**Gantry bag palletizer**

**Who needs it and why**
- Feed and fertiliser plants that still stack filled sacks by hand at the end of the bagging line.
- We are a small builder of bagging lines. The first machines must be running at customers' plants soon, and each plant's own fitter will look after them.
- Volume: 40 machines a year.

**What it does**
- Takes single sacks from the bagging line, stacks them on a pallet, sends out the full pallet and brings in an empty one.
- Lays sacks lengthways and crossways, so that the layers interlock.

**Targets**
- Paper or woven sacks up to 700 x 450 x 120 mm when filled; usually 25 kg, 50 kg at most.
- 500 sacks an hour on average, pallet changes included.
- Twelve layers of five 25 kg sacks: 1,550 kg with the pallet.
- Eight empty pallets in reserve.

**Must fit**
- Steel pallets of 1,500 x 1,300 x 150 mm, 48 kg each, long side along the line.
- Sacks arrive lying flat, end first, 660 mm above the floor.
- Floor space 12.5 x 3 m, without the fence. Clear height 3.5 m.
- Mass up to 3.5 t without pallets.
- 380 V three-phase, 13 kW installed. Compressed air at 0.6 MPa.

**Surroundings and safety**
- Indoors, in dust, two shifts a day.
- Stands inside the customer's fence, whose gate switch must stop it.
- Neither a sack nor the pallet may fall when power or air fails.

**Service**
- Bearings, chains, belts and drives must be ordinary trade parts that a fitter can change and adjust with hand tools.

## Design

Five sacks make a layer: three lying across the line, side by side, and two end to end beside them. On a 1,500 x 1,300 mm pallet that pattern has room for sacks of 750 x 500 mm. I size the gripper for 780 x 500, which leaves a margin over the brief's 700 x 450. At 500 sacks an hour each sack has 7.2 s, less its share of the pallet change.

## Raising the pallet, not the gripper

A gantry could lower each sack on a vertical axis. The pallet would then stay on the floor, and the gripper would need about 1.5 m of stroke. Its mast would stand that far above a slide that is already 3 m up, and the ceiling is at 3.5 m. So the gripper works at one height and the pallet moves: it starts high and sinks one layer at a time. Eleven steps of up to 140 mm need 1,540 mm; the lift has 1,600.

The sacks must therefore climb to 2,320 mm. A smooth belt at 20 degrees would make the line 12.7 m long. At 27 degrees, with cleats, it is 11.35 m. The incline passes over the pallet magazine, which keeps everything in one line and inside 3 m of width.

Turning could happen in the gripper, but that adds mass to the carriage and time to every trip. I turn the sack in a 650 mm square tray while the gripper is away. A 0.75 kW geared motor under the shelf turns it 90 degrees in about 1 s, on a slewing ring.

## Getting under a loose sack

Suction cups leak on woven, dusty sacks. I use two rows of six bent fingers, 16 mm thick and 90 mm apart. The tray carries its sack on five rows of driven wheels, spaced so that the fingers pass between them with the tray either way round. As they swing shut, the fingers come up from below and lift the sack clear of the wheels. That replaces a vertical stroke.

Half of a 50 kg sack at the fingertips, 238 mm from the shaft, asks 245 N x 0.238 m = 58 N m per row. A 50 mm cylinder at 0.6 MPa gives 1,178 N on a lever arm of about 103 mm, or 121 N m. The finger rod sees 41 N x 298 mm / 402 mm³ = 30 MPa. Bistable valves and check valves keep the fingers shut when power or air fails.

Opening fingers must sweep above the sacks already laid in the same layer. This leaves a free drop of about 0.28 m.

The sack lies loose, so loaded moves stay at 2 m/s², which needs a friction of about 0.2. The carriage runs at 1.5 m/s. To the farthest place it takes 2.0 s out and 1.5 s back, and the fingers add 0.6 s. With settling I count 4.4 s. Carriage, gripper and sack weigh about 190 kg and need 380 N. A 2 kW servo geared 9:1 gives 6.4 N m x 9 x 0.9 / 0.043 m = 1.2 kN. Two toothed belts joined by a cross shaft keep the carriage square on its supported round rails.

## A ladder between the rollers

A scissor table under the pallet would need a pit or higher rollers. Instead the lift is a ladder frame with three bars that sink between four fixed rollers. At the bottom the bars lie 18 mm below the roller tops, so the pallet is set down without a transfer device. Each bar carries 5.1 kN over 1,680 mm; an 80 x 60 x 4 mm tube sees about 70 MPa.

The frame hangs by its corners on four 25.4 mm chains, all driven from one cross shaft so that it stays level. Pallet, sacks and a frame of about 150 kg weigh 16.7 kN. The 4 kW motor, through a 30:1 worm and a 13:30 chain stage, lifts 26.5 N m x 69 x 0.72 / 0.069 m = 19.1 kN at 0.15 m/s. Holding asks 17 N m at the motor, and its spring brake gives 40.

The single chain between worm and shaft carries everything. It pulls 16.7 kN x 69 / 121 = 9.5 kN, so I choose a heavy-series chain of 80 kN. The cross shaft's stubs are butt-welded to its tube through the whole wall, because the chains bend the shaft as it turns.

## Feeding one pallet from a stack

Pushing the lowest pallet out from under eight others would drag on the stack. A jack lifts the stack, four latches go under the second pallet, and the jack sets the lowest one down free. A pusher on two chains slides it to the rollers. Nine pallets weigh 4.2 kN; the 125 mm cylinder gives 7.4 kN before friction.

## Built forty times a year

Forty machines do not pay for dies. Frames are sawn hollow section and laser-cut plate, welded and painted; this also keeps the mass down. Guards, troughs and sack guides are laser-cut and folded. Shafts are bright bar, turned only where a bearing or a joint needs it. The guide shoes are milled acetal, since they slide on steel without grease in the dust. Where a bolt ends in a closed tube, the tube's wall or a plate welded to it is tapped, because no spanner reaches behind.

Motors, reducers, sealed bearings, chains, belts, rails, cylinders and controls are bought. Motors that drive by chain sit on slots or packing for tension. The short chains from one raised roller to the next have fixed centres and get replaced when they stretch.

The cabinet stands under the shelf. Power and air reach the carriage and its slide through two drag chains; the cable into the tray lies in two slack turns round its slewing ring, and most others follow the frame or the floor.

The portal is welded and painted first. The pallet rollers go in, then lift shaft, lift frame and chains, tray, carriage and gripper. The sack conveyors, magazine and cabinet follow. For service, four screws move to upper holes in the guide bars, and the empty lift is let down on them.

## Against the brief

- **Sacks:** size met, up to 750 x 500 mm in the pattern and 140 mm a layer. The 50 kg load is met at the fingers. Whether every sack survives the 0.28 m drop is to be tested.
- **Rate:** to be tested. Sixty sacks at 4.4 s and about 40 s for the change give some 700 an hour.
- **Full pallet, 1,550 kg:** met by the drive, with 19.1 kN for 16.7 kN; frame, brackets and welds are to be proved with a test load on the first machine. One test load says nothing of fatigue, though: the cross shaft's butt welds bend at every turn, and their life at two shifts a day has to be worked out before release.
- **Pallet reserve:** met, nine. The conveyors above stop a fork truck from setting in all nine at once.
- **Pallet fit and interlocking layers:** met. The magazine's guides stand 1,320 mm apart for a 1,300 mm pallet. Every other layer is mirrored, which asks the slide for 375 mm to each side; it works within 400.
- **Infeed height:** met, 660 mm.
- **Space:** met, 11.35 m long, 2.6 m wide with the lift's doors swinging, 3.1 m high. In service, one door across the whole cabinet would take the width to 3.2 m. So the door is only 0.47 m wide: with 1.17 m from the machine's middle to its hinges and 1.29 m to an open lift door on the other side, that makes 2.93 m. The plain cover beside it lifts off after six screws. Door and cover each have a foam seal and meet on a post, which unscrews to let the mounting panel out; sealant closes the gaps at the post's ends.
- **Mass:** estimated at 2.6 t; to be weighed.
- **Supply:** met for 380 V and 0.6 MPa. The 13 kW is not shown, with nothing to spare: 12.82 kW of motors and 24 V x 7 A = 0.17 kW of controls make 12.99 kW before the power supply's own loss. That loss has to be added; if the sum then passes 13 kW, one of the motors must be smaller.
- **Dust and two shifts:** to be tested.
- **Gate switch, power and air failure:** the gate switch drops the safety relay; brake and check valves hold the loads at rest. But the check valves sit on the valve bank, so a burst hose between it and a finger cylinder would still drop a sack: they must move to the cylinders' ports, and how long the trapped air holds has to be measured. From full speed, though, the carriage stops in 0.25 s, at 6 m/s², and a loose sack may slide off the fingers: missed, since that takes a friction of 0.6. With a sack, carriage and slide together must stop at 2 m/s²; from 1.5 and 0.8 m/s that takes √(1.5² + 0.8²) / 2 = 0.85 s, a later torque cut-off and a power buffer for the drives and the 24 V supply; the gate's distance has to suit the longer stop. To be tested on the first machine.
- **Trade parts and hand tools:** met for bearings, chains, belts and drives. The two conveyor belts close with hinged clips and a pin, since a splice would ask the fitter for a splicing tool. How the clips run on the slider beds is to be tested.

Three weak spots stay. The lift has no fall arrest, so a broken reducer chain would drop it; nobody may stand under it unless it rests on the service screws. The cross shaft needs a mechanical overspeed catch, as on roller doors, for more than 16.7 kN x 0.069 m = 1.15 kN m; its jolt on shaft and frame has to be worked out. Chains and belts are open, so the machine depends on its fence. And wide-open fingers at the ends of the cross slide would reach the lift's chains, so the controller must open them only over the pallet's pattern and the tray.

Not yet in the model that follows are the lift's catch, the gentler stop and the check valves at the finger cylinders, which hold up its release.

design.py (build123d, millimetres) builds the pieces and their assembly, and ends with product, the parts list, where each made piece names the folder of its shop programs. Its other words: bodies: what moves as one, the first standing still; joins: how the copies of a body hold; joints: a tree, each at 0 in the pose drawn; stops: copies that meet at the end of a range; loops: pins that close a linkage; couples: gears, screws, belts and cables; cables: drawn only; order: each copy with the way it comes from, and how far; show: about six seconds of the product at work; stands: false if it is held, hung or bolted down; mounted: what a wall, door or bench holds; carries: the load of its use; yearly: how many are made in a year; spec: the ratings, loads, sizes and flows of such a product; drives: what moves each axis; tools: tool points with their payload. Part 1 of 6:

FILE: design.py
"""Gantry bag palletizer: sack conveyors, turning tray, XY gripper, pallet lift, magazine and discharge."""

import math
from collections import defaultdict
from contextlib import contextmanager
from functools import cache

from build123d import *


# Stock: plate gauges, and tubes as (width, height, wall)
T2, T3, T5, T6, T8, T10, T12, T16 = 1.9, 3.04, 4.76, 6.35, 7.94, 9.53, 12.7, 15.88
TUBE_40, TUBE_50, TUBE_60 = (40, 40, 3), (50, 50, 3), (60, 60, 3)
WELD_GAP = 0.4  # on the diameter, where a round part is welded into a cut hole
LEAD_IN, CROSS_PIN = 1, 8
JOURNAL_PLAY, SHOULDER_RADIUS = 0.02, 0.1  # off a turned journal's diameter; its fillet, as a share of that diameter
CLEAR = {4: 4.5, 5: 5.5, 6: 6.6, 8: 9, 10: 11, 12: 13.5, 16: 17.5, 20: 22}  # ISO 273
PITCH = {4: 0.7, 5: 0.8, 6: 1, 8: 1.25, 10: 1.5, 12: 1.75, 16: 2, 20: 2.5}
HEX = {5: (8, 3.5, 4.7), 6: (10, 4, 5.2), 8: (13, 5.3, 6.8), 10: (16, 6.4, 8.4), 12: (18, 7.5, 10.8), 16: (24, 10, 14.8), 20: (30, 12.5, 18)}  # flats, head, nut
CAP = {4: (7, 3), 5: (8.5, 4), 6: (10, 5), 8: (13, 6), 10: (16, 8)}  # head, key
KEYS = {19: (6, 6, 3.5), 28: (8, 7, 4), 30: (8, 7, 4), 35: (10, 8, 5), 42: (12, 8, 5), 60: (18, 11, 7)}  # DIN 6885: width, height, depth in the shaft
CHAIN_10B = (15.875, 10.16, 9.65, 14.7, 19.6)  # ISO 606: pitch, roller, inner width, plate height, overall width
CHAIN_16B = (25.4, 15.88, 17.02, 21, 35.4)
CHAIN_16BH = (*CHAIN_16B[:3], 24.1, 35.7)  # heavy series, for the same sprockets
UCP204 = (20, 33.3, 127, 95, 38, 14, 18.3, 10)  # bore, centre height, length, bolt spacing, base width, foot, the collar's reach, bolt
UCP206 = (30, 42.9, 165, 121, 48, 17, 22.2, 12)
UCF206 = (30, 108, 83, 13, 40.2, 10)  # bore, square, bolt spacing, flange, overall height, bolt
UCF212 = (60, 175, 143, 20, 68.7, 16)
KFL002 = (15, 42, 53, 6.5, 20, 6)  # bore, width, bolt spacing, flange, overall height, bolt
GEARMOTOR, GEARMOTOR_HEIGHT, GEARMOTOR_SHAFT = (156, 240, 175), 90, 28  # a motor: diameter, length, distance from its output face
GEARMOTOR_FEET = [(x, z) for x in (-70, 70) for z in (-25, -115)]
GEARMOTOR_FOOT, MOTOR_SLIDE = 15, 10  # how far a motor slides each way to tension its chain
MOTOR_TEETH, MOTOR_SPROCKET_Z, MOTOR_SPROCKET_SCREW = 13, 44, (6, 20)
BELT_WIDTH, BELT_BACK, PULLEY_SCREW = 30, 3, (6, 26)  # HTD 8M
SENSOR_HOLES, SENSOR_TAB, SENSOR_SLANT = [(-18, 0), (18, 0)], 45, 40
FLAG = (40, 30, 22)  # a proximity switch's target, which passes it at 8 to 13 mm
MOTOR_KEY = 40
JACK_BLOCK = (25, 20, 20, 10)  # width, height and length of a jack screw's nut; its axis above the root

STEEL, ACETAL = "mild steel S235", "acetal (POM)"
GREY, GREEN, ORANGE, SLATE = "#d3d5d9 paint", "#93d2b0 paint", "#cf4a24 paint", "#65626a paint"
IRON, BLUE, SILVER, BLACK, ZINC = "#4c4e53 paint", "#22384f paint", "#7d848d paint", "#1d1d1f paint", "zinc steel"
X, Y, Z = Vector(1, 0, 0), Vector(0, 1, 0), Vector(0, 0, 1)
SIDES = (-1, 1)  # near, far
BASE = (Align.CENTER, Align.CENTER, Align.MIN)

# Portal
LENGTH, WIDTH, HEIGHT = 3050, 2150, 2800
POST, TOP_BEAM = (120, 120, 4), (100, 150, 6)
OUTER, INNER = WIDTH / 2, WIDTH / 2 - POST[0]
POST_Y, BEAM_Y = OUTER - POST[0] / 2, OUTER - TOP_BEAM[0] / 2
POST_X, MID_X, END_X = POST[0] / 2, 2120, LENGTH - POST[0] / 2
BAY = (POST[0], MID_X - POST[0] / 2)  # the lift's bay, between the post faces
BASE_TOP, SHELF_TOP, BEAM_UNDER, FASCIA_UNDER = 155, 1975, HEIGHT - TOP_BEAM[1], 2460
BASE_Z, SHELF_Z, BEAM_Z = BASE_TOP - POST[1] / 2, SHELF_TOP - POST[1] / 2, HEIGHT - TOP_BEAM[1] / 2
BEARER_Y, GATE_Z, CABINET_Z = 205, 635, 640
GATE_X, GATE_POSTS, GATE_SPAN = 2965, 520, (560, 1200)
STAND_X, STACK_EYE_Z = 295, 2245
CABINET_BEAM, CABINET_BOLTS = (60, 60, 4), (75, 675)  # the bolts from the middle post
POST_ANCHORS, ROLLER_ANCHOR = [(95, 135), (135, 95)], (50, 50)  # in the open corner between the tubes
EARTH_STUD = 20
RAISED_Y, RAISED_BOLTS = 330, (100, 64)
DOOR_WIDTH, DOOR_DEPTH, DOOR_GAP, SHORT_DOOR_Z, DOOR_OPEN = 205, 14, 3, 420, 140
DOOR_EDGE, CATCH_X, CATCH_Z = 36, 150, 30  # the free edge's flange; a magnet from the hinge and from its root
DOOR_SWING, CRAMPED_SWING = 180, 146  # the far short door meets the cabinet
HINGE_Z, HINGE_LEAF, HINGE_HOLES = (BASE_TOP + 600, BEAM_UNDER - 600), 3, (-25, 25)
HINGE_OFFSET, HINGE_RISE = 22, 6  # its screws from the post's edge; its pin above the post's face

# Lift
LIFT_RANGE, FIRST_LAYER = 1600, 1540  # the upper limit switch trips between the two
LIFT_SHAFT_X, LIFT_SHAFT_Z, IDLER_Z = 1970, 250, 2523  # 196 links
IDLER_TRAVEL, IDLER_COLLAR, IDLER_JACK_Z = (-8, 26), (40, 20), -32  # the take-up is long enough to drop two links
LIFT_TEETH, BULL_TEETH, PINION_TEETH, WORM_RATIO = 17, 30, 13, 30
LIFT_R = CHAIN_16B[0] / 2 / math.sin(math.pi / LIFT_TEETH)
LOOP_Y, HOIST_Y, BULL_Y, HOIST_X = 950, 990, -1175, 180  # planes of the chains; the single strand at the discharge end
IDLER_X, IDLER_WIDTH = (HOIST_X + LIFT_R, LIFT_SHAFT_X), HOIST_Y - LOOP_Y
CHEEKS = (LOOP_Y - IDLER_WIDTH / 2 - T10, HOIST_Y + IDLER_WIDTH / 2 + T10)  # the outer faces of an idler bracket
GUIDE_Y, GUIDE_BAR, GUIDE_Z, GUIDE_PLAY = 1040, (30, 20), 410, 1
SHOE_Z, SHOE = 440, (70, 44, 70)
LOCK_Z, LOCK_OFFSET = (422, 1935), 5  # a locking screw's parking hole and service hole
BUFFER_D, BUFFER_HEIGHT, BUFFER_Y, BUFFER_Z = 40, 40, 1032, BASE_TOP + T12
CLAMP_SPACER = CHAIN_16B[3] + 2  # the chain has 1 mm of play on each side
LIFT_BRACKET_X = (235, LIFT_SHAFT_X - LIFT_R - CLAMP_SPACER / 2 - T12)
REDUCER_X, REDUCER_Y, REDUCER_HEIGHT, WORM_OFFSET = 2373, -1030, 128, 110
REDUCER_FEET = [(x, y) for x in (-85, 150) for y in (-98, 98)]
REDUCER_TOE, REDUCER_SLIDE = -105, 13  # the end of its foot; its travel each way

# Carriage axis
X_RAIL, X_RAIL_LENGTH, X_RAIL_START = (30, 37, 60, 7, 40), 2930, 20  # SBR30: rod, centre height, base width, flange, bolt spacing
X_RAIL_HOLES = [(125 + 300 * k, (-1) ** k * X_RAIL[4] / 2) for k in range(10)]
X_PULLEYS, X_SHAFT_Z, X_IDLER_BOLTS = (270, 2800), 2725, 56
CARRIAGE_X, CROSS_BEAM_X, CROSS_BEAM = 1220, 250, (60, 80, 5)
X_BUFFER, X_BUFFER_Y, X_BUFFER_Z, X_BUFFER_PAD, STRIKER = 80, 780, 2780, 15, (60, 25, 160)
STRIKER_X = (CROSS_BEAM[0] / 2 - CROSS_BEAM_X, CROSS_BEAM_X + CROSS_BEAM[0] / 2)  # each on its beam's infeed face
X_BUFFER_FACE = TOP_BEAM[0] + X_BUFFER_PAD + X_BUFFER
CARRIAGE_RANGE = (X_BUFFER_FACE - STRIKER_X[0], LENGTH - X_BUFFER_FACE - STRIKER_X[1] - STRIKER[1])  # 95 mm beyond the tray's middle
X_LIMIT = 55  # the limit switches trip this far from the buffers
TROUGH, TROUGH_Z, TROUGH_WIDTH = (280, 2150), 2660, 130  # the drag chain's
X_SERVO, X_SERVO_Y, X_SERVO_HOLES = (2890, 2442), 860, (130, 110, 8)  # bolt circle, spigot, screw

# Tray bearing
TRAY_X, SLEW = 2455, (122, 226, 34, 140, 208)  # slewing ring: bore, outside, height, inner and outer bolt circles
SLEW_RACE, SLEW_STEP, SLEW_BOLTS = 174, 5, 8  # the inner ring stands proud by the step
TRAY_MOTOR_HOLES = (230, 200, 10)  # bolt circle, spigot, screw

# Pallet roller conveyors
ROLLER_D, ROLLER_WALL, ROLLER_PITCH = 114, 4, 420
ROLLER_HALF = 750  # the tube ends close to its bearings: a full pallet bends the axle with 31 MPa
RAIL_Y, RAIL_TOP, LOW_RAIL_Z, RAIL_OVERHANG = 780, 285, 40, 110
ROLLER_RAIL, SENSOR_ARM = (40, 40, 4), 135  # the arm reaches under a pallet's outer runner
ROLLER_Z = RAIL_TOP + UCP206[1]
PALLET_Z = ROLLER_Z + ROLLER_D / 2
AXLE_LENGTH = 2 * RAIL_Y + 50
DISCHARGE_X = [-90 - k * ROLLER_PITCH for k in range(5)][::-1]
DECK_X = [385 + k * ROLLER_PITCH for k in range(4)]
ROLLER_TEETH, TWIN_TEETH, ROLLER_CHAIN_Y = 28, 21, (716, 742)
ROLLER_MOTOR_Y = 672
ROLLER_MOTOR_Z = LOW_RAIL_Z + 20 + T10 + T6 + GEARMOTOR_HEIGHT
TWIN_SCREW = (8, 18)
END_TIE, PALLET_STOP_Y, PALLET_STOP_Z = 85, 625, PALLET_Z + 20  # the tie beyond the last roller, and the buffers on it

# Lift frame
LIFT_BEAM, LIFT_BAR = (60, 140, 4), (80, 60, 4)  # at the bottom the bars are 22 mm above the deck's rails
LIFT_TOP, LIFT_HALF, LIFT_ENDS = 365, 900, (155, 1925)
LIFT_BRACKET_TOP, LIFT_REACH, TAIL_X = 575, OUTER - 23, 1918
CLAMP_Z, CLAMP_BOLTS = LIFT_SHAFT_Z + 11 * CHAIN_16B[0], (56, 60)  # on a roller of the chain
CLAMP, CLAMP_COMB, CLAMP_GAP = (84, 85, 10), (15, 19), 16.4  # its teeth: width, height; the gap for a roller
SHOE_HOLES, SHOE_GRIP = (19, 42), 16  # from the guide bar's edge; how far the shoe reaches over the bar
SHOE_BORE = 13  # lets the shoe be set 2.5 mm each way
LIFT_SHAFT_ENDS, LIFT_KEYS = (BULL_Y - 62, 1150), (BULL_Y - 17, -LOOP_Y, LOOP_Y)
LIFT_TUBE, STUB_DEPTH, LIFT_KEY_LENGTH = (76.2, 7.94, 860), 90, 80  # diameter, wall, half length
STUB_COLLAR, STUB_BEVEL = 30, 7  # a stub's collar, and its 45 degree bevel for the butt weld to the tube
PINION_KEY = 70  # at full load the keys bear 150 MPa
HOIST_SCREW, BULL_SCREW, PINION_SCREW = (10, -32), (10, 26), (8, 24)
LIFT_MOTOR_BODY, MOTOR_FLANGE_Z = (196, 430, 50), 175  # the flange above the reducer's output

# Turning tray
TRAY, TRAY_TOP, TRAY_WHEEL, TRAY_ROWS = 650, 2320, (64, 40), 5
TRAY_AXLE = (25, 315)  # its diameter between the journals, and its shoulders from the middle
TRAY_WHEEL_HUB, TRAY_WHEEL_SCREW = (38, 52), 20  # diameter and overall width; the set screw from the middle
FINGERS, FINGER_PITCH, FINGER_LANE = 6, 90, 38
FINGER_XS = [(k - (FINGERS - 1) / 2) * FINGER_PITCH for k in range(FINGERS)]
TRAY_RAMP, TRAY_RAMP_Z, TRAY_COMB_Z = 78, (2283, 2310), 2240  # the end walls' teeth lead a sack up on to the wheels
TRAY_TEETH, TRAY_BELT, TRAY_BELT_Y, TRAY_BELT_DROP = 28, (15, 1.6), (-16, 2), 180  # HTD 5M: width and back
ROW_MOTOR, ROW_MOTOR_HOLES, ROW_MOTOR_Y = (90, 250, 18), 104, 28  # frame, length, offset of its shaft; its bracket
TRAY_HUB_Z, TRAY_HUB_FLANGE, TRAY_HUB_DEPTH, TRAY_SHAFT = SHELF_TOP + T10 + SLEW[2], 8, 16, 35
COUPLING, COUPLING_FLANGE, COUPLING_SCREW = (80, 60, 24), (115, 10, 95), (8, 30)  # diameter, hub, jaws; diameter, thickness, bolt circle
TRAY_FLOOR_Z = TRAY_HUB_Z + TRAY_HUB_FLANGE + T6
TRAY_AXLE_Z = TRAY_TOP - TRAY_WHEEL[0] / 2
TRAY_POST, TRAY_BOLT_Z = 30, (40, 170)
TRAY_MOTOR_Z, TRAY_MOTOR = SHELF_TOP - POST[1] - T10, (150, 280, 97)

# Carriage and cross slide
X_BLOCK, Y_BLOCK = (70, 140, 50, 70, (100, 50), 8), (48, 96, 39, 50, (70, 35), 6)  # SBR30LUU, SBR20LUU: width, length, height, top above the rail's base, bolt spacings, bolt
Y_RAIL, Y_RAIL_LENGTH, Y_RAIL_PITCH = (20, 27, 45, 5, 30), 1200, 150  # SBR20
Y_RAIL_HOLES = [((k + 0.5) * Y_RAIL_PITCH, (-1) ** k * Y_RAIL[4] / 2) for k in range(8)]
END_BEAM, END_BEAM_LENGTH = (100, 50, 4), 780
CARRIAGE_TOP = HEIGHT + X_BLOCK[3] + END_BEAM[1]
X_BELT_Y, X_ARM, X_ARM_WIDTH, CLAMP_HOLES = 1140, 70, 90, (40, 46)
X_TEETH, BIG_TEETH, SMALL_TEETH, BIG_PULLEY_Y = 34, 72, 24, 905
X_SHAFT_HALF, CARRIAGE_KEYS = 1178, (-X_BELT_Y - 15, BIG_PULLEY_Y - 15, X_BELT_Y + 15)
X_TUBE, X_PIN_Y = (38.1, 4.76, 850), 805  # diameter, wall, half length
X_TUBE_SEAT, X_SPIGOT = (UCF206[0], STUB_DEPTH + 2), UCF206[0] - 0.1  # reamed seats; the stubs' turned ends
SLIDE_Y, SLIDE_RANGE, SLIDE_HALF, SLIDE_BLOCK_Y = 150, 420, 165, 110  # it works within 400
SLIDE_Z = CARRIAGE_TOP + Y_BLOCK[3]
Y_PULLEY_Y, Y_GEAR_X, Y_BELT_X, Y_SERVO_HOLES = 650, -390, -440, (80, 60, 6)  # x from the carriage's middle
STANDOFF = X_BELT_Y - OUTER - T12 - 20
SERVO_KEY = 12  # from the middle of its pulley

# Gripper
# It takes a sack of 780 x 500 either way round: shut, the rows are 790 apart, and their tips 225
COLUMN, FINGER_Y, FINGER_Z, FINGER_D = (100, 100, 4), 350, 2630, 16
FINGER_CRANK, FINGER_DROP, FINGER_REACH, FINGER_RISE, FINGER_BEND = 60, 298, 300, 6, 32
FINGER_BAR, FINGER_BAR_DROP, FINGER_BEARING_X = (30, 30, 2), 130, 180
FINGER_SWING, FINGER_OPEN, FINGER_HOLE = 52, 40, 16.27  # a 41/64 drill
LEVER, LEVER_X, STROKE, CYLINDER_SHUT = 114, 90, 102, 342  # the stroke at its upper tolerance; pin to pin when drawn in
CYLINDER_PIVOT, CYLINDER_LUG = (-42, 2733), (30, 25)
DECK_Z = FINGER_Z + UCP204[1]
REAR_CLEVIS = (12, 32, 60, 9, 1.1)  # ISO 15552 MP2, bore 50: pin, gap, width; its DIN 6799 clip: groove, thickness
ROD_CLEVIS = (16, 16, 32, 12, 1.3)  # ISO 8140, M16 x 1.5
PIN_PLAY, PIN_HEAD, PIN_TIP, CLIP_GAP, CLIP_GROOVE = 0.06, (6, 3), 5, 0.3, {9: 1.3, 12: 1.6}  # the head: wider than its pin by, height

# Raised roller conveyor
RAISED_X = [2990 + 205 * k for k in range(6)]
RAISED_Z, RAISED_ROLLER, RAISED_TEETH, RAISED_CHAIN_Y = 2290, (76, 3, 540), 13, 292  # diameter, wall, length
RAISED_SIDE, RAISED_ENDS = (40, 80, 4), (2915, 4080)
RAISED_FLANGE_X, RAISED_HALF = LENGTH + T16, RAISED_Y + RAISED_SIDE[0] / 2
RAISED_TOP = RAISED_Z - UCP204[1]
RAISED_UNDER = RAISED_TOP - T12 - RAISED_SIDE[1]
RAISED_MOTOR = (3644, RAISED_UNDER - T10 - GEARMOTOR_HEIGHT)
RAISED_GUIDE, RAISED_GUIDE_POSTS = (2940, 4120, 2400), (3297, 3905)
HANGER_BOLTS = (3950, 4020)
GUIDE_HALF, GUIDE_HEIGHT, GUIDE_ROD, GUIDE_POST = 265, 100, (16, 260), 25

# Belt conveyors: x runs from the idle drum to the driven one
INCLINE_TOP, INCLINE_ANGLE, INCLINE_LENGTH, INCLINE_LEG_X = (4190, 2245), 27, 3660, 7000
FOOT_BELT, FOOT_BELT_LENGTH, FOOT_LEGS = (9380, 0, 585), 1730, (700, 1500)  # in line with the incline
BELT_SIDE, BELT_HALF, BELT_SETBACK, TAKE_UP = (50, 100, 3), RAISED_HALF + T2, 90, 25  # the idle drum's travel each way
DRUM, CONVEYOR_BELT = (140, 4, 590), (580, 5)
CLEAT, CLEAT_PITCH = (16, 14), 300
SLOPE_GUIDE, SLOPE_GUIDE_STARTS, SLOPE_GUIDE_RODS, SLOPE_GUIDE_Z = 1750, (10, 1890), (300, 1320), 95
DRUM_AXLE, DRUM_MOTOR_Y, DRUM_MOTOR_BOLTS = 405, 425, 165
DRUM_SHAFT, DRUM_DISC = (45, 345), T12  # an axle's diameter between its journals, and its shoulders from the middle
DRUM_MOTOR, DRUM_KEY = (156, 240, 140), -DRUM_MOTOR_Y - 32
LEG_Y, LEG_TIE_Z, SACK_RAIL = 335, 380, 22
FLARE_AT, FLARE, FLARE_ANGLE = (7440, 700), (90, 200, 90), 20  # the funnel at the incline's foot: lap, wing, height

# Pallet magazine
PALLET, PALLET_X, PALLET_GAP = (1500, 1300, 150), 3100, 30  # the last: its tubes
FEED_Y, FEED_SHAFTS, FEED_TEETH, FEED_RAIL = 550, (2190, 5020), 21, (50, 80, 3)
SKID, FEED_TOP = (2370, 4570), PALLET_Z - 8  # the stack stands on skids, clear of the chains
SKID_UNDER = PALLET_Z - TUBE_60[1]
FEED_Z = FEED_TOP - CHAIN_10B[3] / 2 - CHAIN_10B[0] / 2 / math.sin(math.pi / FEED_TEETH)
FEED_RAIL_Z, FEED_SETBACK = FEED_TOP - CHAIN_10B[3] - FEED_RAIL[1] / 2, 80
FEED_LEGS, FEED_TIE_Z = (2426, 2706, 4745), 50
FEED_MOTOR, FEED_DRIVE_Y = (2566, FEED_TIE_Z - TUBE_50[1] / 2 + GEARMOTOR_HEIGHT), -660
FEED_DRIVEN_TEETH, FEED_PIN = 15, 20  # the pin from the driven sprocket's teeth
FEED_LEG_Y, FEED_AXLE = FEED_Y + FEED_RAIL[0] / 2 + TUBE_60[0] / 2, FEED_Y + 80
SIDE_GUIDE_X, SIDE_GUIDE, SIDE_GUIDE_Z, REAR_GUIDE_LEAN = 3280, (50, 120, 3), 880, 15
# The pusher runs to and fro on the chains' upper runs
PUSHER, PUSHER_X, PUSHER_Z, PUSHER_RANGE = (40, 20), 4690, FEED_TOP + 12, (-25, 2360)
PUSHER_ROLLERS, PUSHER_BOLTS, PUSHER_FLAG = 10, (455, 505), (440, 230)  # rollers in each shoe; its hooks' bolts and flags, from the middle
# The jack lifts the stack 25 mm, four latches go under the second pallet's deck, and the jack sets the lowest one down free; nine fit
JACK_X, JACK, JACK_HEAD, JACK_BOLTS = PALLET_X + PALLET[0] / 2, (125, 175), (220, 290, 20), (184, 80)  # bore, stroke
JACK_TOP, JACK_TABLE = PALLET_Z - 3, (700, 600, 130)
LATCH, LATCH_LIFT, LATCH_POST_X, LATCH_REACH, LATCH_HOLES = (25, 50), 20, 4520, 85, [(-41, 0), (41, 0)]  # rod, stroke
LATCH_Y, LATCH_Z = PALLET[1] / 2 + 16, PALLET_Z + 2 * PALLET[2] - PALLET_GAP + LATCH_LIFT - LATCH[0] / 2

# Control cabinet: x along the line from its middle, y up from its floor, z out from its back
CABINET_BAY = END_X - MID_X - POST[0]
CABINET = (CABINET_BAY - 8, SHELF_TOP - POST[1] - CABINET_Z - T10, 300)  # it slides in with 4 mm at each side, and is packed at the top
CABINET_X, CABINET_BACK_Y, CABINET_RETURN = (MID_X + END_X) / 2, 850, 60
CABINET_OPENING, CABINET_SEAL = (608, CABINET[1] - 60), (18, 9)  # the seal's width and free height; the door squeezes it by 33 %
CABINET_DOOR, DOOR_CENTRE, DOOR_LOW = (472, CABINET[1] - 10), 98, 5
DOOR_JOINT = DOOR_CENTRE - (CABINET_DOOR[0] + DOOR_GAP) / 2  # between the door and the cover beside it
CABINET_COVER, CABINET_POST = (221, -251.5), (84, 17, 8.5)  # the cover's width and middle; the post's width, and how far its ends and screws lie beyond the opening
DOOR_SCREWS, COVER_SCREWS = ([(x, y) for x in xs for y in (110, CABINET[1] / 2, CABINET[1] - 110)] for xs in ([DOOR_JOINT + 13], [-346, DOOR_JOINT - 13]))
PANEL, PANEL_Z, PANEL_BOLTS = (600, 1130), 25, (570, 1090)  # all inside it
DIN_RAILS, DIN_RAIL_LENGTH = (1080, 900, 140), 560
ENTRY, FLOOR_ENTRY_Z, ROOF_ENTRY_Z, ENTRY_PITCH = (540, 60), 255, 72, 22
CABINET_HINGES, FAN_DEPTH = (250, 965), 80
SCREEN_AT, STOP_AT, ISOLATOR_AT, FAN_Y = (40, 865), (40, 740), (-45, 740), (190, 1070)
SHELL_EARTH, PANEL_EARTH, DOOR_EARTH = (-330, 150), (280, 205), (280, 520)

# Cables: diameters
MAINS, POWER, SERVO_LEAD, SIGNAL, SENSOR_LEAD, WIRE, REED_LEAD, HOSE, BRANCH_HOSE, HOIST_CHAIN = 18, 12, 10, 8, 5, 4, 3, 10, 8, 20
EARTH, PALE, AIR_BLUE, GREEN_YELLOW = 6, "#b9bbbe rubber", "#9db4c8 rubber", "#9ab52e rubber"
FLOOR_WAYS = [SENSOR_LEAD] * 5 + [POWER, SENSOR_LEAD, POWER, SENSOR_LEAD, POWER, POWER, SIGNAL, SIGNAL] + [SENSOR_LEAD] * 4 + [SIGNAL, SIGNAL, EARTH, MAINS]
ROOF_WAYS = [SERVO_LEAD, SIGNAL, SENSOR_LEAD, SENSOR_LEAD, SIGNAL, POWER, SIGNAL, SIGNAL, SENSOR_LEAD, SENSOR_LEAD, POWER, SIGNAL] + [SENSOR_LEAD] * 3 + [POWER] * 3 + [SIGNAL]

# Drag chains: each has its fixed end in the middle of its travel
DRAG_LINK, DRAG_R, DRAG_EAR = (40, 25, 6, 4), 75, 8  # length, height, wall, floor; the screws beside the walls
DRAG_WIDTH, DRAG_FIXED, DRAG_LENGTH = 75, 1480, 1150  # inside; fixed end; straight length in all
DRAG_Y, DRAG_Z = OUTER - TOP_BEAM[0] - TROUGH_WIDTH / 2, TROUGH_Z + DRAG_LINK[1] / 2 + 2 * DRAG_R  # of the upper run
SLIDE_DRAG_WIDTH, SLIDE_DRAG_LENGTH, SLIDE_TROUGH, SLIDE_TROUGH_WIDTH = 25, 460, (-700, -100), 76
SLIDE_DRAG_X, SLIDE_TROUGH_Z = CROSS_BEAM_X - CROSS_BEAM[0] / 2 - SLIDE_TROUGH_WIDTH / 2, SLIDE_Z + T10 - 2 * DRAG_R


# ---------------------------------------------------------------- features and families of pieces
pieces = {}


def listed(entry):
    def register(make):
        folder = make.__name__.removeprefix("make_")
        pieces[folder.replace("_", " ").capitalize()] = entry if "bought" in entry else {"folder": folder, **entry}
        return cache(make)
    return register


def made(finish, material=STEEL, **more):
    return listed({"material": material, "finish": finish, **more})


def bought(name, finish=None, grams=None, **more):
    return listed({"bought": name, **({"finish": finish, "grams": grams} if finish else {}), **more})


def at(origin, z=Z, x=None):
    """A place: its origin, and where its z and x point."""
    return Plane(origin, x_dir=x or (Y if abs(Vector(z).X) > 0.99 else X), z_dir=z).location


def tapped(d, depth, spots, way=-Z):
    return [{"male": False, "d": d, "pitch": PITCH[d], "from": tuple(Vector(p)), "to": tuple(Vector(p) + way * depth)} for p in spots]


def grid(dx, dy, centre=(0, 0)):
    return [(centre[0] + i * dx / 2, centre[1] + j * dy / 2) for i in SIDES for j in SIDES]


def ring(diameter, count, start=0):
    return [(diameter / 2 * math.cos(a), diameter / 2 * math.sin(a)) for a in (math.radians(start + 360 * k / count) for k in range(count))]


def leaned(y, z, degrees):
    return tuple(Vector(y, z).rotate(Axis.Z, degrees))[:2]


def raised(spots, z):
    return [(x, y, z) for x, y in spots]


def block(x0, x1, y0, y1, z0, z1, mode=Mode.ADD):
    with Locations(((x0 + x1) / 2, (y0 + y1) / 2, (z0 + z1) / 2)):
        Box(abs(x1 - x0), abs(y1 - y0), abs(z1 - z0), mode=mode)


def boss(d, height, spots=((0, 0, 0),), way=Z, mode=Mode.ADD):
    with Locations(*[at(p, way) for p in spots]):
        Cylinder(d / 2, height, align=BASE, mode=mode)


def bore(d, depth, spots=((0, 0, 0),), way=-Z):
    boss(d, depth, spots, way, Mode.SUBTRACT)


def outline(corners, radius=0):
    """A face from its corners, all rounded alike."""
    face = Face(Wire.make_polygon(corners))
    face = face if face.normal_at().Z > 0 else -face
    return face.fillet_2d(radius, face.vertices()) if radius else face


def oblong(x0, x1, y0, y1, radius=0):
    return outline([(x0, y0), (x1, y0), (x1, y1), (x0, y1)], radius)


def slots(screw, spots, travel, upright=False):
    """Windows in which screws slide so far each way, along x or y."""
    r = CLEAR[screw] / 2
    dx, dy = (r, r + travel) if upright else (r + travel, r)
    return [oblong(x - dx, x + dx, y - dy, y + dy, r - 0.1) for x, y in spots]


def disc(d, centre=(0, 0)):
    return Face(Wire.make_circle(d / 2, Plane((*centre, 0))))


def plate(face, thickness, *holes, windows=()):
    """A flat piece on z = 0; holes are (diameter, spots)."""
    with BuildPart() as part:
        with BuildSketch():
            add(face)
            for window in windows:
                add(window, mode=Mode.SUBTRACT)
            for d, spots in holes:
                with Locations(*spots):
                    Circle(d / 2, mode=Mode.SUBTRACT)
        extrude(amount=thickness)
    return part.part


def tube(section, length, top=(), bottom=(), left=(), right=(), slope=0):
    """A hollow section along x. Holes in each wall are (diameter, [(x, offset), ...]); left is +y. slope leans the far end."""
    w, h, wall = section
    with BuildPart() as part:
        with BuildSketch(Plane.YZ):
            RectangleRounded(w, h, 2 * wall)
            RectangleRounded(w - 2 * wall, h - 2 * wall, wall, mode=Mode.SUBTRACT)
        extrude(amount=length + (h if slope else 0))
        if slope:
            split(bisect_by=Plane((length, 0, 0), z_dir=(1, 0, -math.tan(math.radians(slope)))), keep=Keep.BOTTOM)
        for holes, side in ((top, 1), (bottom, -1)):
            for d, spots in holes:
                bore(d, 2 * wall, [(x, y, side * h / 2) for x, y in spots], -side * Z)
        for holes, side in ((left, 1), (right, -1)):
            for d, spots in holes:
                bore(d, 2 * wall, [(x, side * w / 2, z) for x, z in spots], -side * Y)
    return part.part


def bar(d, length, wall=0):
    """Round bar or tube along z."""
    with BuildPart() as part:
        boss(d, length)
        if wall:
            bore(d - 2 * wall, length, way=Z)
    return part.part


def shaft_bar(d, start, end, seats=(), seat_length=32, pins=()):
    """Bright bar along z with lead-in chamfers, keyseats and holes for cross pins."""
    with BuildPart() as part:
        boss(d, end - start, [(0, 0, start)])
        chamfer(part.edges().filter_by(GeomType.CIRCLE), LEAD_IN)
        for middle in seats:
            keyseat(d, middle, seat_length)
        for z in pins:
            bore(CROSS_PIN, d, [(d / 2, 0, z)], -X)
    return part.part


def stepped_bar(d, shoulder, journal, start, end, seats=(), seat_length=32):
    """Bright bar along z, turned down to a journal beyond the shoulder on each side of z = 0."""
    with BuildPart() as part:
        boss(journal - JOURNAL_PLAY, end - start, [(0, 0, start)])
        Cylinder(d / 2, 2 * shoulder)
        rims = part.edges().filter_by(GeomType.CIRCLE)
        chamfer([rim for rim in rims if rim.radius > journal / 2 or abs(rim.arc_center.Z) > shoulder + 1], LEAD_IN)
        roots = part.edges().filter_by(GeomType.CIRCLE).filter_by_position(Axis.Z, -shoulder, shoulder).group_by(SortBy.RADIUS)[0]
        fillet(roots, SHOULDER_RADIUS * journal)
        for middle in seats:
            keyseat(journal, middle, seat_length)
    return part.part


def folded(line, thickness, length, holes=(), cuts=()):
    """Sheet folded along x. line: the corners (y, z) of its middle plane; holes: (diameter, spots, way); cuts: blocks."""
    points = [Vector(0, y, z) for y, z in line]
    ways = [(b - a).normalized() for a, b in zip(points, points[1:])]
    radius = bend_radius(thickness) + thickness / 2
    with BuildPart() as part:
        with BuildSketch(Plane.YZ):
            skins = []
            for side in SIDES:
                shift = [X.cross(way) * (side * thickness / 2) for way in ways]
                edges, last = [], points[0] + shift[0]
                for corner, a, b, sa, sb in zip(points[1:], ways, ways[1:], shift, shift[1:]):
                    back = radius * math.tan(math.radians(a.get_angle(b)) / 2)
                    edges += [Edge.make_line(last, corner - a * back + sa), Edge.make_tangent_arc(corner - a * back + sa, a, last := corner + b * back + sb)]
                skins.append(edges + [Edge.make_line(last, points[-1] + shift[-1])])
            ends = [Edge.make_line(skins[0][k] @ t, skins[1][k] @ t) for k, t in ((0, 0), (-1, 1))]
            add(Plane.YZ.to_local_coords(Face(Wire(skins[0] + skins[1] + ends))))
        extrude(amount=length, dir=X)
        for d, spots, way in holes:
            bore(d, 2 * thickness, [Vector(p) - way * thickness for p in spots], way)
        for cut in cuts:
            block(*cut, mode=Mode.SUBTRACT)
    return part.part


def bend_radius(thickness):
    return math.ceil(thickness * 1.25)


def turned(profile):
    """A piece turned about z from its half section (radius, z)."""
    with BuildPart() as part:
        with BuildSketch(Plane.XZ):
            add(outline(profile))
        revolve(axis=Axis.Z)
    return part.part


def keyseat(d, middle, length):
    """The seat of a parallel key on the +x side of a shaft along z."""
    width, _, depth = KEYS[d]
    with Locations(at((d / 2 - depth, 0, middle), X, Z)):
        add(Solid.extrude(oblong(-length / 2, length / 2, -width / 2, width / 2, width / 2 - 0.01), Z * d), mode=Mode.SUBTRACT)


def keyed_bore(d, z0, z1):
    width, height, depth = KEYS[d]
    bore(d + 0.02, z1 - z0, [(0, 0, z1)])
    block(0, d / 2 - depth + height + 0.3, -width / 2, width / 2, z0, z1, Mode.SUBTRACT)


def key(d, length):
    """DIN 6885 A, as it lies in a shaft along z."""
    width, height, depth = KEYS[d]
    with BuildPart() as part:
        with BuildSketch(Plane((d / 2 - depth, 0, 0), x_dir=Z, z_dir=X)):
            SlotOverall(length - 0.2, width)
        extrude(amount=height)
    return part.part


def hexagon(flats, height):
    extrude(outline(ring(flats / math.cos(math.pi / 6), 6)), amount=height)


def bolt(d, length):
    with BuildPart() as part:
        hexagon(*HEX[d][:2])
        boss(d, length, way=-Z)
    return part.part


def cap_screw(d, length):
    head, socket = CAP[d]
    with BuildPart() as part:
        boss(head, d)
        boss(d, length, way=-Z)
        extrude(outline(raised(ring(socket / math.cos(math.pi / 6), 6), d * 0.45)), amount=d, mode=Mode.SUBTRACT)
    return part.part


def set_screw(d, length):
    with BuildPart() as part:
        boss(d, length, way=-Z)
        extrude(outline(ring(d / 2 / math.cos(math.pi / 6), 6)), amount=-d / 2, mode=Mode.SUBTRACT)
    return part.part


def nut(d):
    with BuildPart() as part:
        hexagon(HEX[d][0], HEX[d][2])
        bore(d, HEX[d][2], way=Z)
    return part.part


def pitch_radius(chain, teeth):
    return chain[0] / 2 / math.sin(math.pi / teeth)


def sprocket_face(chain, teeth):
    """ISO 606 teeth, with a roller seat on +x."""
    pitch, roller = chain[:2]
    radius, seat = pitch_radius(chain, teeth), roller * 0.505
    tip, edges = radius + 0.42 * roller, []
    flank = [Vector(tip, 0).rotate(Axis.Z, side * 0.86 * 180 / teeth) for side in SIDES]
    arc = [Vector(radius, 0) + Vector(-seat, 0).rotate(Axis.Z, a) for a in (62, 0, -62)]
    for k in range(teeth):
        a, b, c, d, e, f = [p.rotate(Axis.Z, 360 * k / teeth) for p in (flank[0], *arc, flank[1], flank[0].rotate(Axis.Z, 360 / teeth))]
        edges += [Edge.make_line(a, b), Edge.make_three_point_arc(b, c, d), Edge.make_line(d, e), Edge.make_line(e, f)]
    return Face(Wire(edges))


def sprocket(chain, teeth, shaft, hub, z0, z1, rows, screw):
    """A stock sprocket with finished bore, keyway and one set screw over the key. rows: where its tooth rings lie; screw: (size, z)."""
    with BuildPart() as part:
        boss(hub, z1 - z0, [(0, 0, z0)])
        for z in rows:
            extrude(Pos(0, 0, z) * sprocket_face(chain, teeth), amount=chain[2] * 0.47, both=True)
        keyed_bore(shaft, z0, z1)
        bore(screw[0], hub / 2, [(hub / 2, 0, screw[1])], -X)
    return part.part


def hub_thread(shaft, hub, screw):
    width, height, depth = KEYS[shaft]
    return tapped(screw[0], hub / 2 - (shaft / 2 - depth + height), [(hub / 2, 0, screw[1])], -X)


def runs(wheels, grow=0):
    """The straight runs of a loop that goes anticlockwise round wheels (x, y, radius): start and end of each."""
    out = []
    for (ax, ay, ar), (bx, by, br) in zip(wheels, wheels[1:] + wheels[:1]):
        turn = math.atan2(by - ay, bx - ax) - math.acos((ar - br) / math.hypot(bx - ax, by - ay))
        normal = Vector(math.cos(turn), math.sin(turn))
        out.append((Vector(ax, ay) + normal * (ar + grow), Vector(bx, by) + normal * (br + grow)))
    return out


def band(wheels, inside, outside):
    """The face of a loop round wheels, between two offsets from their radii."""
    def wire(grow):
        lines = runs(wheels, grow)
        return Wire([edge for (a, b), (c, _) in zip(lines, lines[1:] + lines[:1]) for edge in (Edge.make_line(a, b), Edge.make_tangent_arc(b, b - a, c))])
    return Face(wire(outside), [wire(inside)])


def belt(wheels, width, thickness):
    with BuildPart() as part:
        extrude(band(wheels, 0, thickness), amount=width / 2, both=True)
    return part.part


def roller_chain(chain, sprockets, links=False, gripped=()):
    """A closed chain round sprockets (x, y, teeth). Without links its straight runs are drawn solid, but for the gripped rollers."""
    pitch, roller, inner, height, width = chain
    wheels = [(x, y, pitch_radius(chain, teeth)) for x, y, teeth in sprockets]
    lines, plates = runs(wheels), band(wheels, -height / 2, height / 2)
    free = lambda p: all((p - Vector(x, y)).length > r + roller for x, y, r in wheels)
    pins = list(gripped)
    for (x, y, r), (*_, teeth), (a, b), (c, d) in zip(wheels, sprockets, lines[-1:] + lines, lines):
        seats = [Vector(x, y) + Vector(p) for p in ring(2 * r, teeth)]
        pins += [p for p in seats if (p - b).dot(b - a) >= 0 and (p - c).dot(c - d) >= 0]
        if links:
            count = int((d - c).length / pitch)
            pins += filter(free, (c + (d - c).normalized() * (k * pitch) for k in range(count)))
    with BuildPart() as part:
        with BuildSketch():
            if not links:
                add(plates)
                for x, y, r in wheels:
                    add(disc(2 * r + 2 * height, (x, y)), mode=Mode.SUBTRACT)
                for x, y in gripped:
                    add(oblong(x - pitch, x + pitch, y - height, y + height), mode=Mode.SUBTRACT)
            with Locations(*pins):
                Circle(roller / 2)
        extrude(amount=inner / 2, both=True)
        for side in SIDES:
            extrude(Pos(0, 0, side * inner / 2) * plates, amount=(width - inner) / 2, dir=side * Z)
    return part.part


def pillow_block(size):
    """The cast housing of a UCP unit with its outer ring and seals: shaft along z, base toward -y."""
    d, height, length, spacing, width, foot, reach, screw = size
    with BuildPart() as part:
        block(-length / 2, length / 2, -height, foot - height, -width / 2, width / 2)
        fillet(part.edges().filter_by(Axis.Y), width / 4)
        boss(2 * height - 3, 2 * reach - 16, [(0, 0, 8 - reach)])
        extrude(outline([(-height, foot - height), (height, foot - height), (height * 0.9, 0), (-height * 0.9, 0)]), amount=reach - 11, both=True)
        boss(7, 8, [(0, height - 3, 0)], Y)  # grease nipple
        bore(1.5 * d + 0.1, width, [(0, 0, width / 2)])
        bore(CLEAR[screw], foot, [(side * spacing / 2, -height, 0) for side in SIDES], Y)
    return part.part


def flange_block(size):
    """The housing of a UCF unit, its face on z = 0."""
    d, square, spacing, flange, height, screw = size
    with BuildPart() as part:
        extrude(oblong(-square / 2, square / 2, -square / 2, square / 2, (square - spacing) / 2), amount=flange)
        boss(square * 0.76, height - 9)
        bore(1.5 * d + 0.1, height, way=Z)
        bore(CLEAR[screw], flange, raised(grid(spacing, spacing), flange))
    return part.part


def insert_ring(d, z0, z1, screw=6):
    """The inner ring of a housed bearing, with the hole for its set screw."""
    with BuildPart() as part:
        boss(1.5 * d, z1 - z0, [(0, 0, z0)])
        bore(d, z1 - z0, [(0, 0, z1)])
        bore(screw, d, [(0, d, z1 - 4)], -Y)
    return part.part


def collar_thread(d, z1, screw=6):
    return tapped(screw, d / 4, [(0, d * 0.75, z1 - 4)], -Y)


def motor_body(d, length, start, box=Y):
    """A finned induction motor along -z from start, with fan cowl and terminal box."""
    start = -Z * start
    fins = [p for a, b, c, e in zip(ring(d * 0.86, 20, -4), ring(d, 20, -2), ring(d, 20, 2), ring(d * 0.86, 20, 4)) for p in (a, b, c, e)]
    boss(d * 0.94, length * 0.1, [start], -Z)
    extrude(Pos(start - Z * (length * 0.1)) * outline(fins), amount=length * 0.55, dir=-Z)
    with Locations(start - Z * length):
        add(turned([(0, 0), (d * 0.42, 0), (d / 2 + 1, d * 0.1), (d / 2 + 1, length * 0.35), (0, length * 0.35)]))
    with Locations(at(start - Z * (length * 0.33) + box * (d * 0.35), box, Z)):
        add(Solid.extrude(oblong(-d * 0.3, d * 0.3, -d * 0.3, d * 0.3, 8), Z * (d * 0.38)))


def gearmotor():
    """A foot-mounted helical gearmotor: output along +z, feet toward -y, terminal box toward +x."""
    with BuildPart() as part:
        block(-85, 85, -GEARMOTOR_HEIGHT, GEARMOTOR_FOOT - GEARMOTOR_HEIGHT, -130, -10)
        block(-45, 45, -GEARMOTOR_HEIGHT, 0, -130, -10)
        boss(100, 130, way=-Z)
        boss(160, 40, [(0, 0, -135)], -Z)
        boss(120, 10, [(0, 0, -128)], -Z)
        motor_body(*GEARMOTOR, X)
        bore(GEARMOTOR_SHAFT + 0.1, 60)
        bore(CLEAR[10], GEARMOTOR_FOOT, [(x, -GEARMOTOR_HEIGHT, z) for x, z in GEARMOTOR_FEET], Y)
    return part.part


def pulley_radius(teeth):
    """HTD 8M, over the tips."""
    return teeth * 4 / math.pi - 0.69


def pulley_rim(teeth):
    radius = pulley_radius(teeth)
    rings = [ring(2 * (radius - depth), teeth, shift * 360 / teeth) for depth, shift in ((0, 0), (0, 0.3), (3.4, 0.45), (3.4, 0.85))]
    extrude(outline([p for tooth in zip(*rings) for p in tooth]), amount=BELT_WIDTH / 2 + 1, both=True)
    for side in SIDES:
        boss(2 * radius + 8, 2, [(0, 0, side * (BELT_WIDTH / 2 + 1))], side * Z)


def pulley(teeth, shaft):
    with BuildPart() as part:
        pulley_rim(teeth)
        boss(shaft + 24, 34)
        keyed_bore(shaft, -18, 34)
        bore(PULLEY_SCREW[0], shaft / 2 + 12, [(shaft / 2 + 12, 0, PULLEY_SCREW[1])], -X)
    return part.part


def idler_pulley(teeth):
    with BuildPart() as part:
        pulley_rim(teeth)
        bore(24.1, 36, [(0, 0, 18)])
    return part.part


def device(w, h, depth, fixing=None):
    """A control device on z = 0: with two screw ears, or with a catch for a 35 mm rail (EN 60715) that lies along x."""
    with BuildPart() as part:
        block(-w / 2, w / 2, -h / 2, h / 2, 0 if fixing else 4, depth - 12)
        block(-w / 2 + 2, w / 2 - 2, -h / 4, h / 4, depth - 12, depth)
        for side in SIDES:
            block(-w / 2 + 3, w / 2 - 3, side * (h / 2 - 12), side * (h / 2 - 4), depth - 18, depth, Mode.SUBTRACT)  # terminals
        if fixing:
            block(-w / 2, w / 2, -h / 2 - 18, h / 2 + 18, 0, 4)
            bore(CLEAR[fixing], 4, [(0, side * (h / 2 + 10), 4) for side in SIDES])
        else:
            block(-w / 2, w / 2, -17, 17, 4, 6.5, Mode.SUBTRACT)
            block(-w / 2, w / 2, -17.55, 17.55, 6.45, 7.5, Mode.SUBTRACT)
    return part.part


def output_shaft(d, length, key_at, key_length, inside=59.9):
    with BuildPart() as part:
        boss(d, length + inside, [(0, 0, -inside)])
        keyseat(d, key_at, key_length)
    return part.part


@bought("UCP204 pillow block bearing", IRON, 480)
def make_pillow_block_204():
    return pillow_block(UCP204)


@bought("UCP204 pillow block bearing", "steel", 80, threads=collar_thread(UCP204[0], UCP204[6]))
def make_pillow_ring_204():
    return insert_ring(UCP204[0], 6 - UCP204[6], UCP204[6])


@bought("UCP206 pillow block bearing", SLATE, 1000)
def make_pillow_block_206():
    return pillow_block(UCP206)


@bought("UCP206 pillow block bearing", "steel", 230, threads=collar_thread(UCP206[0], UCP206[6]))
def make_pillow_ring_206():
    return insert_ring(UCP206[0], 6 - UCP206[6], UCP206[6])


@bought("UCF206 flange bearing", IRON, 900)
def make_flange_block_206():
    return flange_block(UCF206)


@bought("UCF206 flange bearing", "steel", 250, threads=collar_thread(UCF206[0], UCF206[4]))
def make_flange_ring_206():
    return insert_ring(UCF206[0], 3, UCF206[4])


@bought("UCF212 flange bearing", IRON, 4200)
def make_flange_block_212():
    return flange_block(UCF212)


@bought("UCF212 flange bearing", "steel", 1500, threads=collar_thread(UCF212[0], UCF212[4]))
def make_flange_ring_212():
    return insert_ring(UCF212[0], 3, UCF212[4])


@bought("photocell 24 V PNP, background suppression to 3 m, M12 plug", "#26282c plastic", 50)
def make_photocell():
    with BuildPart() as part:
        extrude(oblong(-25, 25, -25, 25, 3), amount=18)
        boss(12, 12, [(0, -25, 9)], -Y)
        boss(14, 2, [(0, 25, 9)], Y)
        bore(CLEAR[4], 18, raised(SENSOR_HOLES, 18))
    return part.part


@bought("inductive proximity switch 24 V PNP, 20 mm, M12 plug", "#4a4c50 plastic", 60)
def make_proximity_switch():
    with BuildPart() as part:
        extrude(oblong(-25, 25, -15, 25, 3), amount=18)
        boss(12, 12, [(0, -15, 9)], -Y)
        bore(CLEAR[4], 18, raised(SENSOR_HOLES, 18))
    return part.part


@made(GREY)
def make_sensor_tab():
    return plate(oblong(-SENSOR_TAB, 28, -20, 20, 2), T8, (4, SENSOR_HOLES))


@made(GREY)
def make_slanted_tab():
    return plate(oblong(-SENSOR_TAB, 28, -22, 22, 2), T8, (4, [leaned(x, y, -SENSOR_SLANT) for x, y in SENSOR_HOLES]))


@made(ORANGE)
def make_switch_flag():
    with BuildPart() as part:
        Box(*FLAG, align=BASE)
    return part.part


@bought("parallel key DIN 6885 A 8 x 7 x 40", "steel", 17)
def make_key_28():
    return key(28, MOTOR_KEY)


@bought("parallel key DIN 6885 A 8 x 7 x 32", "steel", 13)
def make_key_30():
    return key(30, 32)


@bought("sprocket 10B, 13 teeth, bore 28 with keyway", "blackened steel", 400, threads=hub_thread(28, 48, MOTOR_SPROCKET_SCREW))
def make_motor_sprocket():
    return sprocket(CHAIN_10B, MOTOR_TEETH, 28, 48, 5, MOTOR_SPROCKET_Z + 5, (MOTOR_SPROCKET_Z,), MOTOR_SPROCKET_SCREW)


@made(GREY)
def make_motor_nut_strip():
    rows = sorted({z for _, z in GEARMOTOR_FEET})
    return plate(oblong(-12, 12, rows[0] - 14, rows[1] + 14, 3), T8, (10, [(0, z) for z in rows]))


@made(GREY)
def make_jack_block():
    """Its root is the face y = 0; the screw runs along z."""
    width, height, length, axis = JACK_BLOCK
    with BuildPart() as part:
        Box(width, height, length, align=(Align.CENTER, Align.MIN, Align.MIN))
        bore(10, length, [(0, axis, length)])
    return part.part


# ---------------------------------------------------------------- portal
def hinge_holes(start):
    return [(4, [(z + k - start, HINGE_OFFSET - POST[0] / 2) for z in HINGE_Z for k in HINGE_HOLES])]


POST_LENGTH = sum(HINGE_Z) - 2 * T10


@made(GREY)
def make_corner_post():
    return tube(POST, POST_LENGTH)


@made(GREY)
def make_door_post():
    return tube(POST, POST_LENGTH, top=hinge_holes(T10))


@made(GREY)
def make_middle_post():
    return tube(POST, BEAM_UNDER - BASE_TOP, top=hinge_holes(sum(HINGE_Z) / 2 - (BEAM_UNDER - BASE_TOP) / 2))


@made(GREY)
def make_post_cap():
    return plate(oblong(-59, 59, -59, 59, 7), T3, (6, [(0, 0)]))


@made(GREY)
def make_post_foot():
    face = outline([(-66, -66), (66, -66), (162, 70), (162, 110), (110, 162), (70, 162), (-66, 66)], 8)
    return plate(face, T10, (CLEAR[16], POST_ANCHORS))


@made(GREY)
def make_base_beam():
    return tube(POST, LENGTH - 2 * POST[0])


@made(GREY)
def make_buffer_pad():
    return plate(oblong(-22, 22, -22, 22, 4), T12, (8, [(0, 0)]))


@made(GREY)
def make_bearing_nut_plate():
    return plate(oblong(-60, 60, -58, 58, 6), T10, (10, grid(UCF206[2], UCF206[2])), (40, [(0, 0)]))


@made(GREY)
def make_idler_nut_plate():
    return plate(oblong(-42, 42, -42, 42, 6), T8, (8, grid(X_IDLER_BOLTS, X_IDLER_BOLTS)), (25, [(0, 0)]))


@made(GREY)
def make_cabinet_nut_plate():
    return plate(oblong(-30, 30, -18, 18, 4), T8, (8, [(0, 0)]))


@made(GREY)
def make_cross_beam():
    return tube(POST, 2 * INNER)


def top_beam(side):
    idler, shaft = [x - POST[0] for x in X_PULLEYS]
    inside = [(40, [(shaft, 0)])]
    outside = inside + [(CLEAR[10], grid(UCF206[2], UCF206[2], (shaft, 0))), (CLEAR[8], grid(X_IDLER_BOLTS, X_IDLER_BOLTS, (idler, 0))), (25, [(idler, 0)])]
    rail = [(6, [(x + X_RAIL_START - POST[0], y) for x, y in X_RAIL_HOLES])]
    return tube(TOP_BEAM, LENGTH - 2 * POST[0], top=rail, left=outside if side > 0 else inside, right=inside if side > 0 else outside)


@made(GREY)
def make_near_top_beam():
    return top_beam(-1)


@made(GREY)
def make_far_top_beam():
    return top_beam(1)


@made(GREY)
def make_top_end_beam():
    return tube(TOP_BEAM, 2 * INNER)


@made(GREY)
def make_shelf_beam():
    return tube(POST, END_X - MID_X - POST[0])

@made(GREY)
def make_shelf_plate():
    return plate(oblong(-200, 200, -BEARER_Y, BEARER_Y, 10), T10, (SLEW_RACE + 6, [(0, 0)]), (8, ring(SLEW[4], SLEW_BOLTS)))


@made(GREY)
def make_tray_motor_plate():
    circle, spigot, screw = TRAY_MOTOR_HOLES
    return plate(oblong(-170, 170, -BEARER_Y, BEARER_Y, 10), T10, (spigot + 0.5, [(0, 0)]), (screw, ring(circle, 6, 30)))


@made(GREY)
def make_fascia():
    top = BEAM_UNDER - FASCIA_UNDER - T2 / 2
    return folded([(-30, top), (-T2 / 2, top), (-T2 / 2, T2 / 2), (-30, T2 / 2)], T2, BAY[1] - BAY[0])


@made("#c9c5bb paint")
def make_back_panel():
    return folded([(30, T2 / 2), (0, T2 / 2), (0, BEAM_UNDER - SHELF_TOP - T2 / 2), (30, BEAM_UNDER - SHELF_TOP - T2 / 2)], T2, END_X - MID_X - POST[0])


@made(GREY)
def make_gate_bar():
    return tube(TUBE_50, 2 * INNER)


@made(GREY)
def make_guide_bar():
    with BuildPart() as part:
        block(0, SHOE_Z + SHOE[2] + LIFT_RANGE - GUIDE_Z, -GUIDE_BAR[1] / 2, GUIDE_BAR[1] / 2, -GUIDE_BAR[0] / 2, GUIDE_BAR[0] / 2)
        bore(10, GUIDE_BAR[1], [(z - GUIDE_Z, GUIDE_BAR[1] / 2, LOCK_OFFSET) for z in LOCK_Z], -Y)
    return part.part


@made(GREY)
def make_lift_stop():
    return plate(oblong(0, 36, -18, 18, 2), T10)


@made(GREY)
def make_lift_bearing_plate():
    """The slot lets the cross shaft in from above; the longer leg carries a door catch."""
    half, low, high, leg = BAY[1] - LIFT_SHAFT_X, BASE_TOP - LIFT_SHAFT_Z, 110, SHORT_DOOR_Z - 15 - LIFT_SHAFT_Z
    face = outline([(-half, low), (half, low), (half, high), (34, high), (34, -34), (-34, -34), (-34, leg), (-half, leg)], 3)
    return plate(face, T16, (16, grid(UCF212[2], UCF212[2])))


@made(GREY)
def make_reducer_plate():
    return plate(oblong(-150, 185, -118, 118, 8), T12, windows=slots(12, REDUCER_FEET, REDUCER_SLIDE))


@made(GREY, "structural steel S355")
def make_idler_roof():
    """Its overhang carries 430 N m at full load: 114 MPa."""
    return plate(oblong(-70, 70, -60, 73, 3), T12)


@made(GREY)
def make_idler_cheek():
    high = BEAM_UNDER - T12 - IDLER_Z
    return plate(outline([(-45, high), (-32, -32), (32, -32), (45, high)], 2), T10, (20.5, [(0, 0)]))


@made(GREY)
def make_take_up_cheek():
    high, low = BEAM_UNDER - T12 - IDLER_Z, IDLER_JACK_Z - JACK_BLOCK[2] - 4
    slot = oblong(-10.25, 10.25, IDLER_TRAVEL[0] - 10.25, IDLER_TRAVEL[1] + 10.25, 10.1)
    return plate(outline([(-45, high), (-32, low), (32, low), (45, high)], 2), T10, windows=[slot])


@made(GREY)
def make_servo_hanger():
    reach, under, top = LENGTH - TOP_BEAM[0] - X_SERVO[0], BEAM_UNDER - X_SERVO[1], HEIGHT - 20 - X_SERVO[1]
    face = outline([(-70, -70), (70, -70), (70, 70), (reach, under - 20), (reach, top), (-35, top), (-35, 150), (-70, 70)], 5)
    return plate(face, T10, (44, [(0, 0)]), windows=slots(8, ring(X_SERVO_HOLES[0], 4, 45), 5, True))  # they tension the belt


@made(GREY)
def make_raised_pad():
    with BuildPart() as part:
        Box(136, 100, T16)
        bore(12, T16, raised(grid(*RAISED_BOLTS), T16 / 2))
    return part.part


@made(GREY)
def make_far_shelf_beam():
    return tube(POST, END_X - MID_X - POST[0], bottom=[(CLEAR[8], [(x, -30) for x in CABINET_BOLTS])])


@made(GREY)
def make_cabinet_beam():
    return tube(CABINET_BEAM, END_X - MID_X - POST[0], top=[(CLEAR[8], [(x, 0) for x in CABINET_BOLTS])])


@made(ZINC)
def make_cabinet_packer():
    return plate(oblong(-30, 30, -20, 20, 4), T10, (CLEAR[10], [(0, 0)]))


@made(GREY)
def make_resistor_plate():
    return plate(oblong(-200, 200, -70, 180, 4), T5, (5, [(-170, 0), (170, 0)]))


@made(GREY)
def make_air_set_pad():
    return plate(oblong(-45, 45, -22, 22, 4), T8, (6, [(-30, 0), (30, 0)]))


@made(GREY)
def make_lift_switch_tab():
    return plate(outline([(-SENSOR_TAB, -70), (28, -20), (28, 20), (-SENSOR_TAB, 20)], 2), T8, (4, SENSOR_HOLES))


@made(GREY)
def make_gate_post():
    return tube(TUBE_50, GATE_SPAN[1] - GATE_SPAN[0])


@made(GREEN)
def make_sensor_stand():
    return tube(TUBE_60, 340)


@made(GREY, "structural steel S355")
def make_sensor_strip():
    return plate(oblong(STACK_EYE_Z - BEAM_UNDER, 28, -10, 10, 1), T12, (4, SENSOR_HOLES))


@made(ORANGE)
def make_sack_eye_bracket():
    return plate(outline([(-100, -70), (95, -70), (30, 40), (-30, 40)], 4), T5)


@made(GREY)
def make_carriage_stop():
    with BuildPart() as part:
        Box(X_BUFFER, X_BUFFER, X_BUFFER_PAD, align=BASE)
        bore(12, X_BUFFER_PAD, way=Z)
    return part.part


@bought("cellular polyurethane buffer 80 x 80, 400 J, with M12 stud", "black rubber", 330, threads=[{"male": True, "d": 12, "pitch": 1.75, "from": (0, 0, 0), "to": (0, 0, -14)}])
def make_carriage_buffer():
    """At full speed the loaded carriage brings 200 J to two of them."""
    return turned([(0, -14), (6, -14), (6, 0), (X_BUFFER / 2, 0), (X_BUFFER / 2, X_BUFFER - 8), (X_BUFFER / 2 - 8, X_BUFFER), (0, X_BUFFER)])


def link_holes(width):
    """The screws of a drag chain's end link, whose chain leaves toward -x."""
    return [(DRAG_LINK[0] / 2, s * (width / 2 + DRAG_LINK[2] + DRAG_EAR)) for s in SIDES]


def trough(width, length, holes):
    line = [(-T2 / 2, 40), (-T2 / 2, -T2 / 2), (-width, -T2 / 2), (-width, 30)]
    return folded(line, T2, length, [(CLEAR[5], [(x, y - width / 2, -T2 / 2) for x, y in holes], Z)])


@made(GREY)
def make_chain_trough():
    return trough(TROUGH_WIDTH, TROUGH[1] - TROUGH[0], [(DRAG_FIXED - TROUGH[0] + x, y) for x, y in link_holes(DRAG_WIDTH)])


def door(bottom):
    face = -T2 / 2
    return folded([(T2 / 2, -DOOR_DEPTH), (T2 / 2, face), (DOOR_WIDTH - T2 / 2, face), (DOOR_WIDTH - T2 / 2, -DOOR_EDGE)], T2, FASCIA_UNDER - DOOR_GAP - bottom)


@made(GREEN)
def make_long_door():
    return door(BASE_TOP + DOOR_GAP)


@made(GREEN)
def make_short_door():
    return door(SHORT_DOOR_Z)


@bought("earth stud M6 x 20 on a weld base, with ring lugs, toothed washer and two nuts", "zinc steel", 12, material=STEEL)
def make_earth_stud():
    with BuildPart() as part:
        boss(20, 2)
        hexagon(HEX[6][0], 14)
        boss(6, EARTH_STUD)
    return part.part


@bought("steel butt hinge 76 x 70", GREY, 75, material=STEEL)
def make_hinge_leaf():
    """Pin along z; the leaf lies toward -x on the face y = -HINGE_RISE."""
    with BuildPart() as part:
        block(-35, -7, -HINGE_RISE, HINGE_LEAF - HINGE_RISE, -38, 38)
        for side in SIDES:
            block(-8, 0, -HINGE_RISE, HINGE_LEAF - HINGE_RISE, side * 15.2, side * 38)
            boss(11.6, 22.8, [(0, 0, side * 15.2)], side * Z)
        boss(6, 40, [(0, 0, -20)])
        bore(CLEAR[4], HINGE_LEAF, [(-HINGE_OFFSET - DOOR_GAP / 2, -HINGE_RISE, z) for z in HINGE_HOLES], Y)
    return part.part


@bought("steel butt hinge 76 x 70", GREY, 65, material=STEEL)
def make_hinge_flap():
    with BuildPart() as part:
        block(7, 35, -HINGE_RISE, HINGE_LEAF - HINGE_RISE, -38, 38)
        block(0, 8, -HINGE_RISE, HINGE_LEAF - HINGE_RISE, -15, 15)
        boss(11.6, 30, [(0, 0, -15)])
        bore(6.1, 30, [(0, 0, 15)])
    return part.part


@made(GREY)
def make_catch_tab():
    return plate(oblong(-22, 22, -20, CATCH_Z, 2), T8, (5, [(0, 0)]))


@bought("pot magnet 25 x 8, 40 N, with M5 stud", "zinc steel", 28, threads=[{"male": True, "d": 5, "pitch": 0.8, "from": (0, 0, 0), "to": (0, 0, -8)}])
def make_door_magnet():
    return turned([(0, -8), (2.5, -8), (2.5, 0), (12.5, 0), (12.5, 8), (0, 8)])
